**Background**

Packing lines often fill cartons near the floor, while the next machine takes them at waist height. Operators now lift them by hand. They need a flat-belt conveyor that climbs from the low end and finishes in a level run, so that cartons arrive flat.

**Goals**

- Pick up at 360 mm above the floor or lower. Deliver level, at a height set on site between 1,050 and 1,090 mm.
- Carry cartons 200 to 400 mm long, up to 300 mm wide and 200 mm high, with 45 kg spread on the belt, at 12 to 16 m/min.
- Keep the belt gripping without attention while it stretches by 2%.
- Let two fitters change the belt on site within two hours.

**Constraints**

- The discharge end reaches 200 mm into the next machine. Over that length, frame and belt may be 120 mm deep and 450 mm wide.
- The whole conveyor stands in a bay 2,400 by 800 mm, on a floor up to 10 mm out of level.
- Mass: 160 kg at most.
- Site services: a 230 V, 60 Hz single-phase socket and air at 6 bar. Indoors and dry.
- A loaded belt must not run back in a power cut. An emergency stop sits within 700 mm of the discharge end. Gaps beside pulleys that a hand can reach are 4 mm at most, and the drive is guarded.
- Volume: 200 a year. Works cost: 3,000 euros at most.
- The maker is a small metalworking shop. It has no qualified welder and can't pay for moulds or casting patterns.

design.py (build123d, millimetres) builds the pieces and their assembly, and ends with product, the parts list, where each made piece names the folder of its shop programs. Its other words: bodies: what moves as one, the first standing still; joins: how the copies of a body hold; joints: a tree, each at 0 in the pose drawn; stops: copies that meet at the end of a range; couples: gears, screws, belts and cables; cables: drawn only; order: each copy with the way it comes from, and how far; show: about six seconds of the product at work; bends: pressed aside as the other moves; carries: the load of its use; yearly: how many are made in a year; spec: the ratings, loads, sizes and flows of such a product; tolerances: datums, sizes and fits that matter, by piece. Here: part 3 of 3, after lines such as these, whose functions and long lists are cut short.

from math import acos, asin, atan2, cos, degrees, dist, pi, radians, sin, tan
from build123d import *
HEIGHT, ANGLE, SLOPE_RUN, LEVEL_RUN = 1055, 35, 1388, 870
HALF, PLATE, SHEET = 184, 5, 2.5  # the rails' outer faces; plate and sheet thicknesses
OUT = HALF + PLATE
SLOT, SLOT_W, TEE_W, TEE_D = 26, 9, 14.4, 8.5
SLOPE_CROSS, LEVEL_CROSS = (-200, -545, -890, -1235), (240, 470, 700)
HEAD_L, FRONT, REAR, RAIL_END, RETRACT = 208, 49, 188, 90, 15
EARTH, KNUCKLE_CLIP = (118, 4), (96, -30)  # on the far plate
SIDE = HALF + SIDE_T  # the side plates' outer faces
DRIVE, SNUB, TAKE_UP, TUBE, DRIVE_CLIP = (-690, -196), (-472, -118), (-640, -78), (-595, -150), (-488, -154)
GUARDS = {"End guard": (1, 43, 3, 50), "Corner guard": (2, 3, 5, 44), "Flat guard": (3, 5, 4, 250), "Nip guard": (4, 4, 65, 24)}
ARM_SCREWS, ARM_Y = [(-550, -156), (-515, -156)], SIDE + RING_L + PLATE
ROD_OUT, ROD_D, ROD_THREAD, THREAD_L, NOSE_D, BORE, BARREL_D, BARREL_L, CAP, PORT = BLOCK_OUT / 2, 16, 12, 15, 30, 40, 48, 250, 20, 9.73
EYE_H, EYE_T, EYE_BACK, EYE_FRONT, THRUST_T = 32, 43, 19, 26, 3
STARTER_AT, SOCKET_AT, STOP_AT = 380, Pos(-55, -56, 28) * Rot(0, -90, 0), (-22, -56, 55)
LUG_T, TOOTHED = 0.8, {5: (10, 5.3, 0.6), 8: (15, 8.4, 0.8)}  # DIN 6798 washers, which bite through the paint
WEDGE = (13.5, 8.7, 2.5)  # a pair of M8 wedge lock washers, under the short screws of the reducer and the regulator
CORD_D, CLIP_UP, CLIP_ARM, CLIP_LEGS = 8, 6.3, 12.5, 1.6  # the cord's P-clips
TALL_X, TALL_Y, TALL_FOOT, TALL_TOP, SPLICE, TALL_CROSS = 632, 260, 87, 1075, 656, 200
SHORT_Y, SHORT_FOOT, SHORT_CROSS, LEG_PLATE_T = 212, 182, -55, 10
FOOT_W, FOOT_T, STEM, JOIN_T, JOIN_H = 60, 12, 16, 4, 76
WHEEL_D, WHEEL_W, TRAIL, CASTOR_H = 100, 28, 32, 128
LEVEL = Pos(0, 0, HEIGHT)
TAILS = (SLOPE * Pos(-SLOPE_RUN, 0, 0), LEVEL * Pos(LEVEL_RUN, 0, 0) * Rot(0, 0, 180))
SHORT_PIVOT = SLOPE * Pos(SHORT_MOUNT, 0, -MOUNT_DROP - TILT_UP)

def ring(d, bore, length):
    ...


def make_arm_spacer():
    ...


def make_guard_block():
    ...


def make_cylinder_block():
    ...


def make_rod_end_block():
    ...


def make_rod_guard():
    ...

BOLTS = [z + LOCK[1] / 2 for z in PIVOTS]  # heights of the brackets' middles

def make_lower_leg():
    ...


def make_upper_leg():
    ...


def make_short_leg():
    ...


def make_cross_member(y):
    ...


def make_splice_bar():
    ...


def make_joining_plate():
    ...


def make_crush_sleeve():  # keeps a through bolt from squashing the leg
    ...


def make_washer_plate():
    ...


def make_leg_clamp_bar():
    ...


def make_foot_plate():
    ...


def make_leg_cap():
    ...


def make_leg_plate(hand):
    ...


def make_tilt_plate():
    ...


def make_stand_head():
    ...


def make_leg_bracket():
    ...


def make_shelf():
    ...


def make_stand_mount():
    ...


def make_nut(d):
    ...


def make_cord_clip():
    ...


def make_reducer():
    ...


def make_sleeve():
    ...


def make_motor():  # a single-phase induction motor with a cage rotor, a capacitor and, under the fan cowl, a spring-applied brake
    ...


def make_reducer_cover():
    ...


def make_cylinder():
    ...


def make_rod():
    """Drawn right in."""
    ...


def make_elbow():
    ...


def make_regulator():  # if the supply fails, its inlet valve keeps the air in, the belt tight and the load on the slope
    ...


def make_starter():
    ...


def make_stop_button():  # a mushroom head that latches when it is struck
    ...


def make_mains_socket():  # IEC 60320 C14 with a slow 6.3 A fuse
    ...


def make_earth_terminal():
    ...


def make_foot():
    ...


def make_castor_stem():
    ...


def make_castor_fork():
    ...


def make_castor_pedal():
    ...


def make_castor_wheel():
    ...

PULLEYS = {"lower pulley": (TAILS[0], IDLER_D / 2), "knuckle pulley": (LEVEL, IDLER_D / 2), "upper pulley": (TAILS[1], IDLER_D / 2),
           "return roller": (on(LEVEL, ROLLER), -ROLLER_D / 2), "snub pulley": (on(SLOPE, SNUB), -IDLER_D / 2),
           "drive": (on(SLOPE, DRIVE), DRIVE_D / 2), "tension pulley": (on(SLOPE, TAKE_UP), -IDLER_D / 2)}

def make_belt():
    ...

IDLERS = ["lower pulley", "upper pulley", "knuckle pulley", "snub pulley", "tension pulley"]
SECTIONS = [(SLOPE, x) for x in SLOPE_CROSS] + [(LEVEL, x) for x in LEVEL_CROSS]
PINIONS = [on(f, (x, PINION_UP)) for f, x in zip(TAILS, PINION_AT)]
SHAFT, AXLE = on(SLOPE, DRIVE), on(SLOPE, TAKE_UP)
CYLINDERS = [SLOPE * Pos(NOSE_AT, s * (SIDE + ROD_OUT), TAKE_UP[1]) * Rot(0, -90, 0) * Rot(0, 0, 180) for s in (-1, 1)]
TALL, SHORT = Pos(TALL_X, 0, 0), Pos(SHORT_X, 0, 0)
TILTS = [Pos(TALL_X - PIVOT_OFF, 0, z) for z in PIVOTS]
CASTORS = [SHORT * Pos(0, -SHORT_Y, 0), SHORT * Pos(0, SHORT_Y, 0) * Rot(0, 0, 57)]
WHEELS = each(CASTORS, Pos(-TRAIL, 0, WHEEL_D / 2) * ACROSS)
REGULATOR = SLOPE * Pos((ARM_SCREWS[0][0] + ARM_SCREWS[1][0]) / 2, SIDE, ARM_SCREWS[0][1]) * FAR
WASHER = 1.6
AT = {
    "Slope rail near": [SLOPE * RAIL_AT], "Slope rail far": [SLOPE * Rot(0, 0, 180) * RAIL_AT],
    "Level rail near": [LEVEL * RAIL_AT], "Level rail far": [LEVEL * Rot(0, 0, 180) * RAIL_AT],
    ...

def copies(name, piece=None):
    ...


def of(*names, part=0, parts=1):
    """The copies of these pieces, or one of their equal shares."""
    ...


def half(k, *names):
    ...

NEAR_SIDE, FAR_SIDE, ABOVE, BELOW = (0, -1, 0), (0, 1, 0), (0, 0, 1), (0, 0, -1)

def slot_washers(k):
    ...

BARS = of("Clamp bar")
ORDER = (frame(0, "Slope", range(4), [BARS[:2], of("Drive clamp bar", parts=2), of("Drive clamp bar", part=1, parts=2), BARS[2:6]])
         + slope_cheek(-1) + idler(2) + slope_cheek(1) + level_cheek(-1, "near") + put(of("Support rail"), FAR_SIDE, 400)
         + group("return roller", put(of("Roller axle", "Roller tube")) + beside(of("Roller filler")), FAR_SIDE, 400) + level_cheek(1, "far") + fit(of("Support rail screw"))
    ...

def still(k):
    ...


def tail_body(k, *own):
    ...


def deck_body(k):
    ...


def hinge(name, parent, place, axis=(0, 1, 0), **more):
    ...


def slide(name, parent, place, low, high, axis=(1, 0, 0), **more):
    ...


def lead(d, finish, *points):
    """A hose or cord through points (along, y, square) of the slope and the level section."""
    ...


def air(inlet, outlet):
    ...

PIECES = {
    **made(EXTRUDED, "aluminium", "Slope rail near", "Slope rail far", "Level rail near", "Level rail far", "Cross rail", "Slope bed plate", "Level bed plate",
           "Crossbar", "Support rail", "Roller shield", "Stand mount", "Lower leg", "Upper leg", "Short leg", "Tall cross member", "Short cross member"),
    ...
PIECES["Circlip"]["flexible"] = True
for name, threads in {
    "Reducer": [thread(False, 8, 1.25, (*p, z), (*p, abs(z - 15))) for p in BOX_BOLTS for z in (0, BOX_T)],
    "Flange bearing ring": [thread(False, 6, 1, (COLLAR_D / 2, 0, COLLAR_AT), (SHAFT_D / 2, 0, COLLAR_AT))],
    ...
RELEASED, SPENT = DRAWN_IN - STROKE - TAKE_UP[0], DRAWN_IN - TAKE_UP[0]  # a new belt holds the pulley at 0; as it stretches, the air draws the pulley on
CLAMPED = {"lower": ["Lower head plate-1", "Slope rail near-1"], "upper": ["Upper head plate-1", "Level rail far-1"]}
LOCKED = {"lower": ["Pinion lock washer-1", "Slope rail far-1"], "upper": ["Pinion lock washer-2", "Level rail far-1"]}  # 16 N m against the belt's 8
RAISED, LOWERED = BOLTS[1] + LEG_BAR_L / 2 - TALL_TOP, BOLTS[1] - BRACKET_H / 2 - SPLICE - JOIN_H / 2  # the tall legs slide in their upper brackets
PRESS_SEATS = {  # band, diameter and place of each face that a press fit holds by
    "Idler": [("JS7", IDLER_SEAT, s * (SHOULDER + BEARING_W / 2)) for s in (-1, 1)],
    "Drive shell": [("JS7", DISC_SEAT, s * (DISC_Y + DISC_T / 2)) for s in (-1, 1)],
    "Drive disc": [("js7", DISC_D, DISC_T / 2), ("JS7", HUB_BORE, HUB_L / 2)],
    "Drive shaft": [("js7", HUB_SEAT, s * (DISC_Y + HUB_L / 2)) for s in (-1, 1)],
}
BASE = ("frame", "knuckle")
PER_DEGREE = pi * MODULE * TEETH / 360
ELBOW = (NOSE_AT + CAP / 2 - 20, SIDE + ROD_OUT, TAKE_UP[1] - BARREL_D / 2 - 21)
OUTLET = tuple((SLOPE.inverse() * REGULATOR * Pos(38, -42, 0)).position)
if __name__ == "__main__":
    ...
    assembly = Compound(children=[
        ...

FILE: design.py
        *copies("Arm spacer", make_arm_spacer()),  # Arm spacer
        *copies("Arm toothed washer", ring(*TOOTHED[8])),  # Arm toothed washer
        *copies("Arm screw"),  # Arm screw
        *copies("Wedge lock washer", ring(*WEDGE)),  # Wedge lock washer
        *copies("Reducer screw"),  # Reducer screw
        *copies("Reducer", make_reducer()),  # Reducer

        *copies("Reducer sleeve", make_sleeve()),  # Reducer sleeve
        *copies("Motor", make_motor()),  # Motor
        *copies("Reducer cover", make_reducer_cover()),  # Reducer cover
        *copies("Reducer cover screw"),  # Reducer cover screw
        *copies("Cylinder block", make_cylinder_block()),  # Cylinder block
        *copies("Guard block", make_guard_block()),  # Guard block

        *copies("Rod guard", make_rod_guard()),  # Rod guard
        *copies("Block screw"),  # Block screw
        *copies("Cylinder", make_cylinder()),  # Cylinder
        *copies("Cylinder rod", make_rod()),  # Cylinder rod
        *copies("Cylinder nut", make_nut(NOSE_D)),  # Cylinder nut
        *copies("Thrust washer", ring(37, 21, THRUST_T)),  # Thrust washer
        *copies("Air elbow", make_elbow()),  # Air elbow

        *copies("Rod end block", make_rod_end_block()),  # Rod end block
        *copies("Axle set screw"),  # Axle set screw
        *copies("Regulator", make_regulator()),  # Regulator
        *copies("Regulator screw"),  # Regulator screw
        *copies("Motor starter", make_starter()),  # Motor starter
        *copies("Stop button", make_stop_button()),  # Stop button
        *copies("Mains socket", make_mains_socket()),  # Mains socket
        *copies("Earth terminal", make_earth_terminal()),  # Earth terminal
        *copies("Earth toothed washer", ring(*TOOTHED[5])),  # Earth toothed washer
        *copies("Earth screw"),  # Earth screw
        *copies("Starter screw"),  # Starter screw
        *copies("Cord clip", make_cord_clip()),  # Cord clip
        *copies("Cord clip screw"),  # Cord clip screw
        *copies("Belt", make_belt()),  # Belt
        *copies("Stand mount", make_stand_mount()),  # Stand mount
        *copies("Mount screw"),  # Mount screw
        *copies("Slot washer", ring(12, 6.4, WASHER)),  # Slot washer
        *copies("Stand head screw"),  # Stand head screw
        *copies("Lower shelf screw"),  # Lower shelf screw
        *copies("Upper shelf screw"),  # Upper shelf screw
        *copies("Shelf nut", make_nut(6)),  # Shelf nut
        *copies("Shelf", make_shelf()),  # Shelf
        *copies("Tilt plate", make_tilt_plate()),  # Tilt plate
        *copies("Stand head", make_stand_head()),  # Stand head
        *copies("Tilt washer", ring(16, 8.4, WASHER)),  # Tilt washer
        *copies("Tilt screw"),  # Tilt screw
        *copies("Tilt nut", make_nut(8)),  # Tilt nut
        *copies("Stand pivot screw"),  # Stand pivot screw
        *copies("Leg bracket", make_leg_bracket()),  # Leg bracket
        *copies("Crush sleeve", make_crush_sleeve()),  # Crush sleeve
        *copies("Washer plate", make_washer_plate()),  # Washer plate
        *copies("Bracket bolt"),  # Bracket bolt
        *copies("Leg clamp bar", make_leg_clamp_bar()),  # Leg clamp bar
        *copies("Lower leg", make_lower_leg()),  # Lower leg
        *copies("Upper leg", make_upper_leg()),  # Upper leg
        *copies("Short leg", make_short_leg()),  # Short leg
        *copies("Tall cross member", make_cross_member(TALL_Y)),  # Tall cross member
        *copies("Short cross member", make_cross_member(SHORT_Y)),  # Short cross member
        *copies("Joining plate", make_joining_plate()),  # Joining plate
        *copies("Splice bar", make_splice_bar()),  # Splice bar
        *copies("Cross member screw"),  # Cross member screw
        *copies("Splice screw"),  # Splice screw
        *copies("Leg plate near", make_leg_plate(1)),  # Leg plate near
        *copies("Leg plate far", make_leg_plate(-1)),  # Leg plate far
        *copies("Leg plate screw"),  # Leg plate screw
        *copies("Leg cap", make_leg_cap()),  # Leg cap
        *copies("Cap screw"),  # Cap screw
        *copies("Foot plate", make_foot_plate()),  # Foot plate
        *copies("Foot plate screw"),  # Foot plate screw
        *copies("Foot nut", make_nut(STEM)),  # Foot nut
        *copies("Levelling foot", make_foot()),  # Levelling foot
        *copies("Castor stem", make_castor_stem()),  # Castor stem
        *copies("Castor fork", make_castor_fork()),  # Castor fork
        *copies("Castor pedal", make_castor_pedal()),  # Castor pedal
        *copies("Castor wheel", make_castor_wheel()),  # Castor wheel
    ])

product = {
    "name": "Centre-drive flat belt conveyor, incline to level",
    "yearly": 200,
    "pieces": PIECES,
    "bodies": {
        "frame": of("Slope rail near"),
        "knuckle": of("Level rail near", "Level rail far", "Level bed plate", "Knuckle plate near", "Knuckle plate far", "Level clamp screw", "Support rail", "Support rail screw",
                      "Roller shield", "Shield screw", "Roller axle", "Roller filler", "Motor starter", "Stop button", "Mains socket", "Starter screw", "Earth toothed washer", "Earth terminal",
                      "Earth screw", "Upper shelf screw") + slot_washers(2) + still(2) + BARS[6:] + half(1, "Pinion bush", "Cord clip", "Cord clip screw", "Stand mount", "Mount screw", "Shelf", "Tilt plate")
        + [c for k in range(len(SLOPE_CROSS), len(SECTIONS)) for c in of("Cross rail", "Cross rail screw", "Bed screw", part=k, parts=len(SECTIONS))],
        "tall tilt": deck_body(1),
        "height": of("Lower leg", "Upper leg", "Tall cross member", "Joining plate", "Splice bar", "Cross member screw", "Splice screw", "Leg cap", "Cap screw", "Levelling foot",
                     "Lower shelf screw", "Shelf nut") + slot_washers(1) + slot_washers(3) + deck_body(0) + half(0, "Crush sleeve", "Foot plate", "Foot plate screw", "Foot nut", "Shelf", "Tilt plate"),
        "short tilt": of("Short leg", "Short cross member", "Leg plate near", "Leg plate far", "Leg plate screw", "Stand pivot screw", "Castor stem")
        + half(1, "Crush sleeve", "Foot plate", "Foot plate screw", "Foot nut") + of("Tilt washer", part=2, parts=3),
        "drive": of("Drive shell", "Drive disc", "Drive shaft", "Key", "Flange bearing ring", "Collar screw", "Reducer sleeve"),
        **{name: of("Idler", "Bearing outer ring", part=k, parts=5) for k, name in enumerate(IDLERS)},
        "return roller": of("Roller tube"),
        "take-up": still(4) + of("Rod end block", "Axle set screw", "Thrust washer", "Cylinder rod"),
        "lower tail": tail_body(0, "Lower head plate", "Lower crossbar screw"),
        "upper tail": tail_body(1, "Upper head plate", "Upper crossbar screw", "Nose cover", "Nose cover screw"),
        **{f"{end} pinion": of("Pinion", "Pinion lock washer", "Pinion lock screw", part=k, parts=2) for k, end in enumerate(LOCKED)},
        **{f"swivel {k + 1}": of("Castor fork", "Castor pedal", part=k, parts=2) for k in (0, 1)},
        **{f"wheel {k + 1}": [f"Castor wheel-{k + 1}"] for k in (0, 1)},
    },
    "joins": [[disc, other, "press"] for disc in of("Drive disc") for other in of("Drive shell", "Drive shaft")]
    + [[outer, f"Idler-{k // 2 + 1}", "press"] for k, outer in enumerate(of("Bearing outer ring"))]
    + [[pin, rack, "press"] for pin, rack in zip(of("Rack pin"), of("Rack"))]
    + [[nut, f"{name}-1", "press"] for k, name in enumerate(GUARDS) for nut in of("Guard nut", part=k, parts=len(GUARDS))]
    + [["Mains socket-1", "Motor starter-1", "snap"]],
    "tolerances": {name: {"features": [{"at": [d / 2, 0, z], "size": band} for band, d, z in seats]} for name, seats in PRESS_SEATS.items()},
    "joints": [
        # the conveyor hangs from a hoist while its angle and its stands are set
        hinge("knuckle", "frame", LEVEL, NEAR_SIDE, range=[0, ANGLE], holds_by=["Pivot plate-1", "Knuckle plate near-1"]),
        hinge("short tilt", "frame", SHORT_PIVOT, NEAR_SIDE, range=[-ANGLE, ANGLE], holds_by=["Leg plate near-1", "Stand head-1"]),
        hinge("tall tilt", "knuckle", TILTS[1], NEAR_SIDE, range=[-66, 0], holds_by=["Leg bracket-3", "Tilt plate-3"]),  # until the near foot meets the motor
        slide("height", "tall tilt", TALL * Pos(0, -TALL_Y, BOLTS[1]), RAISED, LOWERED, ABOVE, holds_by=["Leg bracket-3", "Upper leg-1"]),
        hinge("drive", "frame", SHAFT, holds_by=["Reducer sleeve-1", "Reducer-1"]),
        slide("take-up", "frame", AXLE, RELEASED, SPENT, holds_by=["Cylinder rod-1", "Cylinder-1"]),  # the air behind the non-return valve holds it against the belt
        *[slide(f"{end} tail", BASE[k], TAILS[k], 0, RETRACT, holds_by=CLAMPED[end]) for k, end in enumerate(CLAMPED)],
        *[hinge(f"{end} pinion", BASE[k], PINIONS[k], (0, -1, 0), range=[0, RETRACT / PER_DEGREE], holds_by=LOCKED[end]) for k, end in enumerate(CLAMPED)],
        *[hinge(name, parent, Pos(PULLEYS[name][0].position)) for name, parent in
          zip(IDLERS + ["return roller"], ("lower tail", "upper tail", "knuckle", "frame", "take-up", "knuckle"))],
        *[hinge(f"swivel {k + 1}", "short tilt", CASTORS[k] * Pos(0, 0, CASTOR_H), ABOVE) for k in (0, 1)],
        *[hinge(f"wheel {k + 1}", f"swivel {k + 1}", WHEELS[k], ABOVE) for k in (0, 1)],
    ],
    "stops": [{"joint": "take-up", "at": at, "between": ["Cylinder rod-1", "Cylinder-1"]} for at in (RELEASED, SPENT)]
    + [{"joint": "height", "at": RAISED, "between": ["Leg clamp bar-5", "Leg cap-1"]}, {"joint": "height", "at": LOWERED, "between": ["Leg bracket-3", "Joining plate-3"]}]
    + [{"joint": f"{end} tail", "at": at, "between": [f"Rack pin-{2 * k + 1}", CLAMPED[end][1]]} for k, end in enumerate(CLAMPED) for at in (0, RETRACT)],
    "bends": [["Belt-1", piece] for piece in of("Level bed plate", "Level rail near", "Level rail far", "Support rail") + ["Crossbar-2", "Idler-5"]],
    "couples": [{"follows": name, "drive": "drive", "between": [wheel, "Drive shell-1"], "belt": "Belt-1", "crossed": PULLEYS[name][1] < 0}
                for name, wheel in zip(IDLERS + ["return roller"], of("Idler", "Roller tube"))]
    + [{"follows": f"{end} tail", "drive": f"{end} pinion", "ratio": PER_DEGREE, "between": [f"Rack-{2 * k + 1}", f"Pinion-{k + 1}"]} for k, end in enumerate(CLAMPED)],
    "cables": [  # a hose to each cylinder, the motor's cord with line, neutral and earth, and the frame's earth wire
        lead(6, "grey plastic", (OUTLET[0], SIDE + 15, OUTLET[2]), (-588, SIDE + 15, -194), (TUBE[0] + 4, SIDE + 18, -165), (TUBE[0] + 4, SIDE - 8, TUBE[1]), (TUBE[0] + 4, 0, TUBE[1]),
             (TUBE[0] + 4, 8 - SIDE, TUBE[1]), (-580, -SIDE - 20, -136), (-550, -ELBOW[1], ELBOW[2]), (ELBOW[0], -ELBOW[1], ELBOW[2])),
        lead(6, "grey plastic", (OUTLET[0], SIDE + 29, OUTLET[2]), (-590, SIDE + 32, -190), (-590, SIDE + 34, -140), (-560, ELBOW[1], ELBOW[2]), ELBOW),
        # between its two clips the cord hangs in a loop, which the knuckle takes up as it is set flat
        lead(8, "black rubber", (-497, -ARM_Y - 37, -136), (-530, -ARM_Y - 34, -130), (-576, -ARM_Y - 6, -126), (-596, -SIDE - 11, -145), (TUBE[0] - 4, 8 - SIDE, TUBE[1]), (TUBE[0] - 4, 0, TUBE[1]),
             (TUBE[0] - 4, SIDE - 8, TUBE[1]), (-595, SIDE + 19, -149), (-578, SIDE + 36, -146), (-552, SIDE + 38, -141), (-518, SIDE + 15, -140),
             (DRIVE_CLIP[0], SIDE + CLIP_UP, DRIVE_CLIP[1] + CLIP_ARM), (-455, SIDE + 9, -148), (-400, SIDE + 13, -190), (-280, SIDE + 13, -238), (-150, SIDE + 13, -212), (-50, SIDE + 13, -140),
             (44, OUT + 12, -86), (64, OUT + 8, -53), (KNUCKLE_CLIP[0], OUT + CLIP_UP, KNUCKLE_CLIP[1] - CLIP_ARM), (160, OUT + 16, -46),
             (STARTER_AT - 110, HALF + 30, SLOT - 80), (STARTER_AT - 67, HALF + 30, SLOT - 80)),
        lead(3, "green plastic", (STARTER_AT - 67, HALF + 30, SLOT - 56), (STARTER_AT - 110, HALF + 26, SLOT - 52), (EARTH[0] + 90, OUT + 5, EARTH[1]),
             (EARTH[0] + 40, OUT + 2.7, EARTH[1]), (EARTH[0] + 17.8, OUT + 2.7, EARTH[1])),
    ],
    "order": ORDER,
    "show": [{"move": {"drive": 1080}, "seconds": 6.2, "steady": True}],
    "carries": [{"on": of("Slope bed plate", "Level bed plate"), "newtons": 500}],
    "spec": {"volts": 230, "watts": 370, "loads": [{"joint": "drive", "newton_metres": 77}],
             # through the regulator to each hose, and from each hose into its cylinder
             "flows": [air(REGULATOR * Pos(-18, -42, 22), REGULATOR * Pos(18, -42, z)) for z in (15, 29)]
             + [air(elbow * Pos(0, 0, 15), cylinder * Pos(14, 0, -CAP - 10)) for elbow, cylinder in zip(AT["Air elbow"], CYLINDERS)]},
}
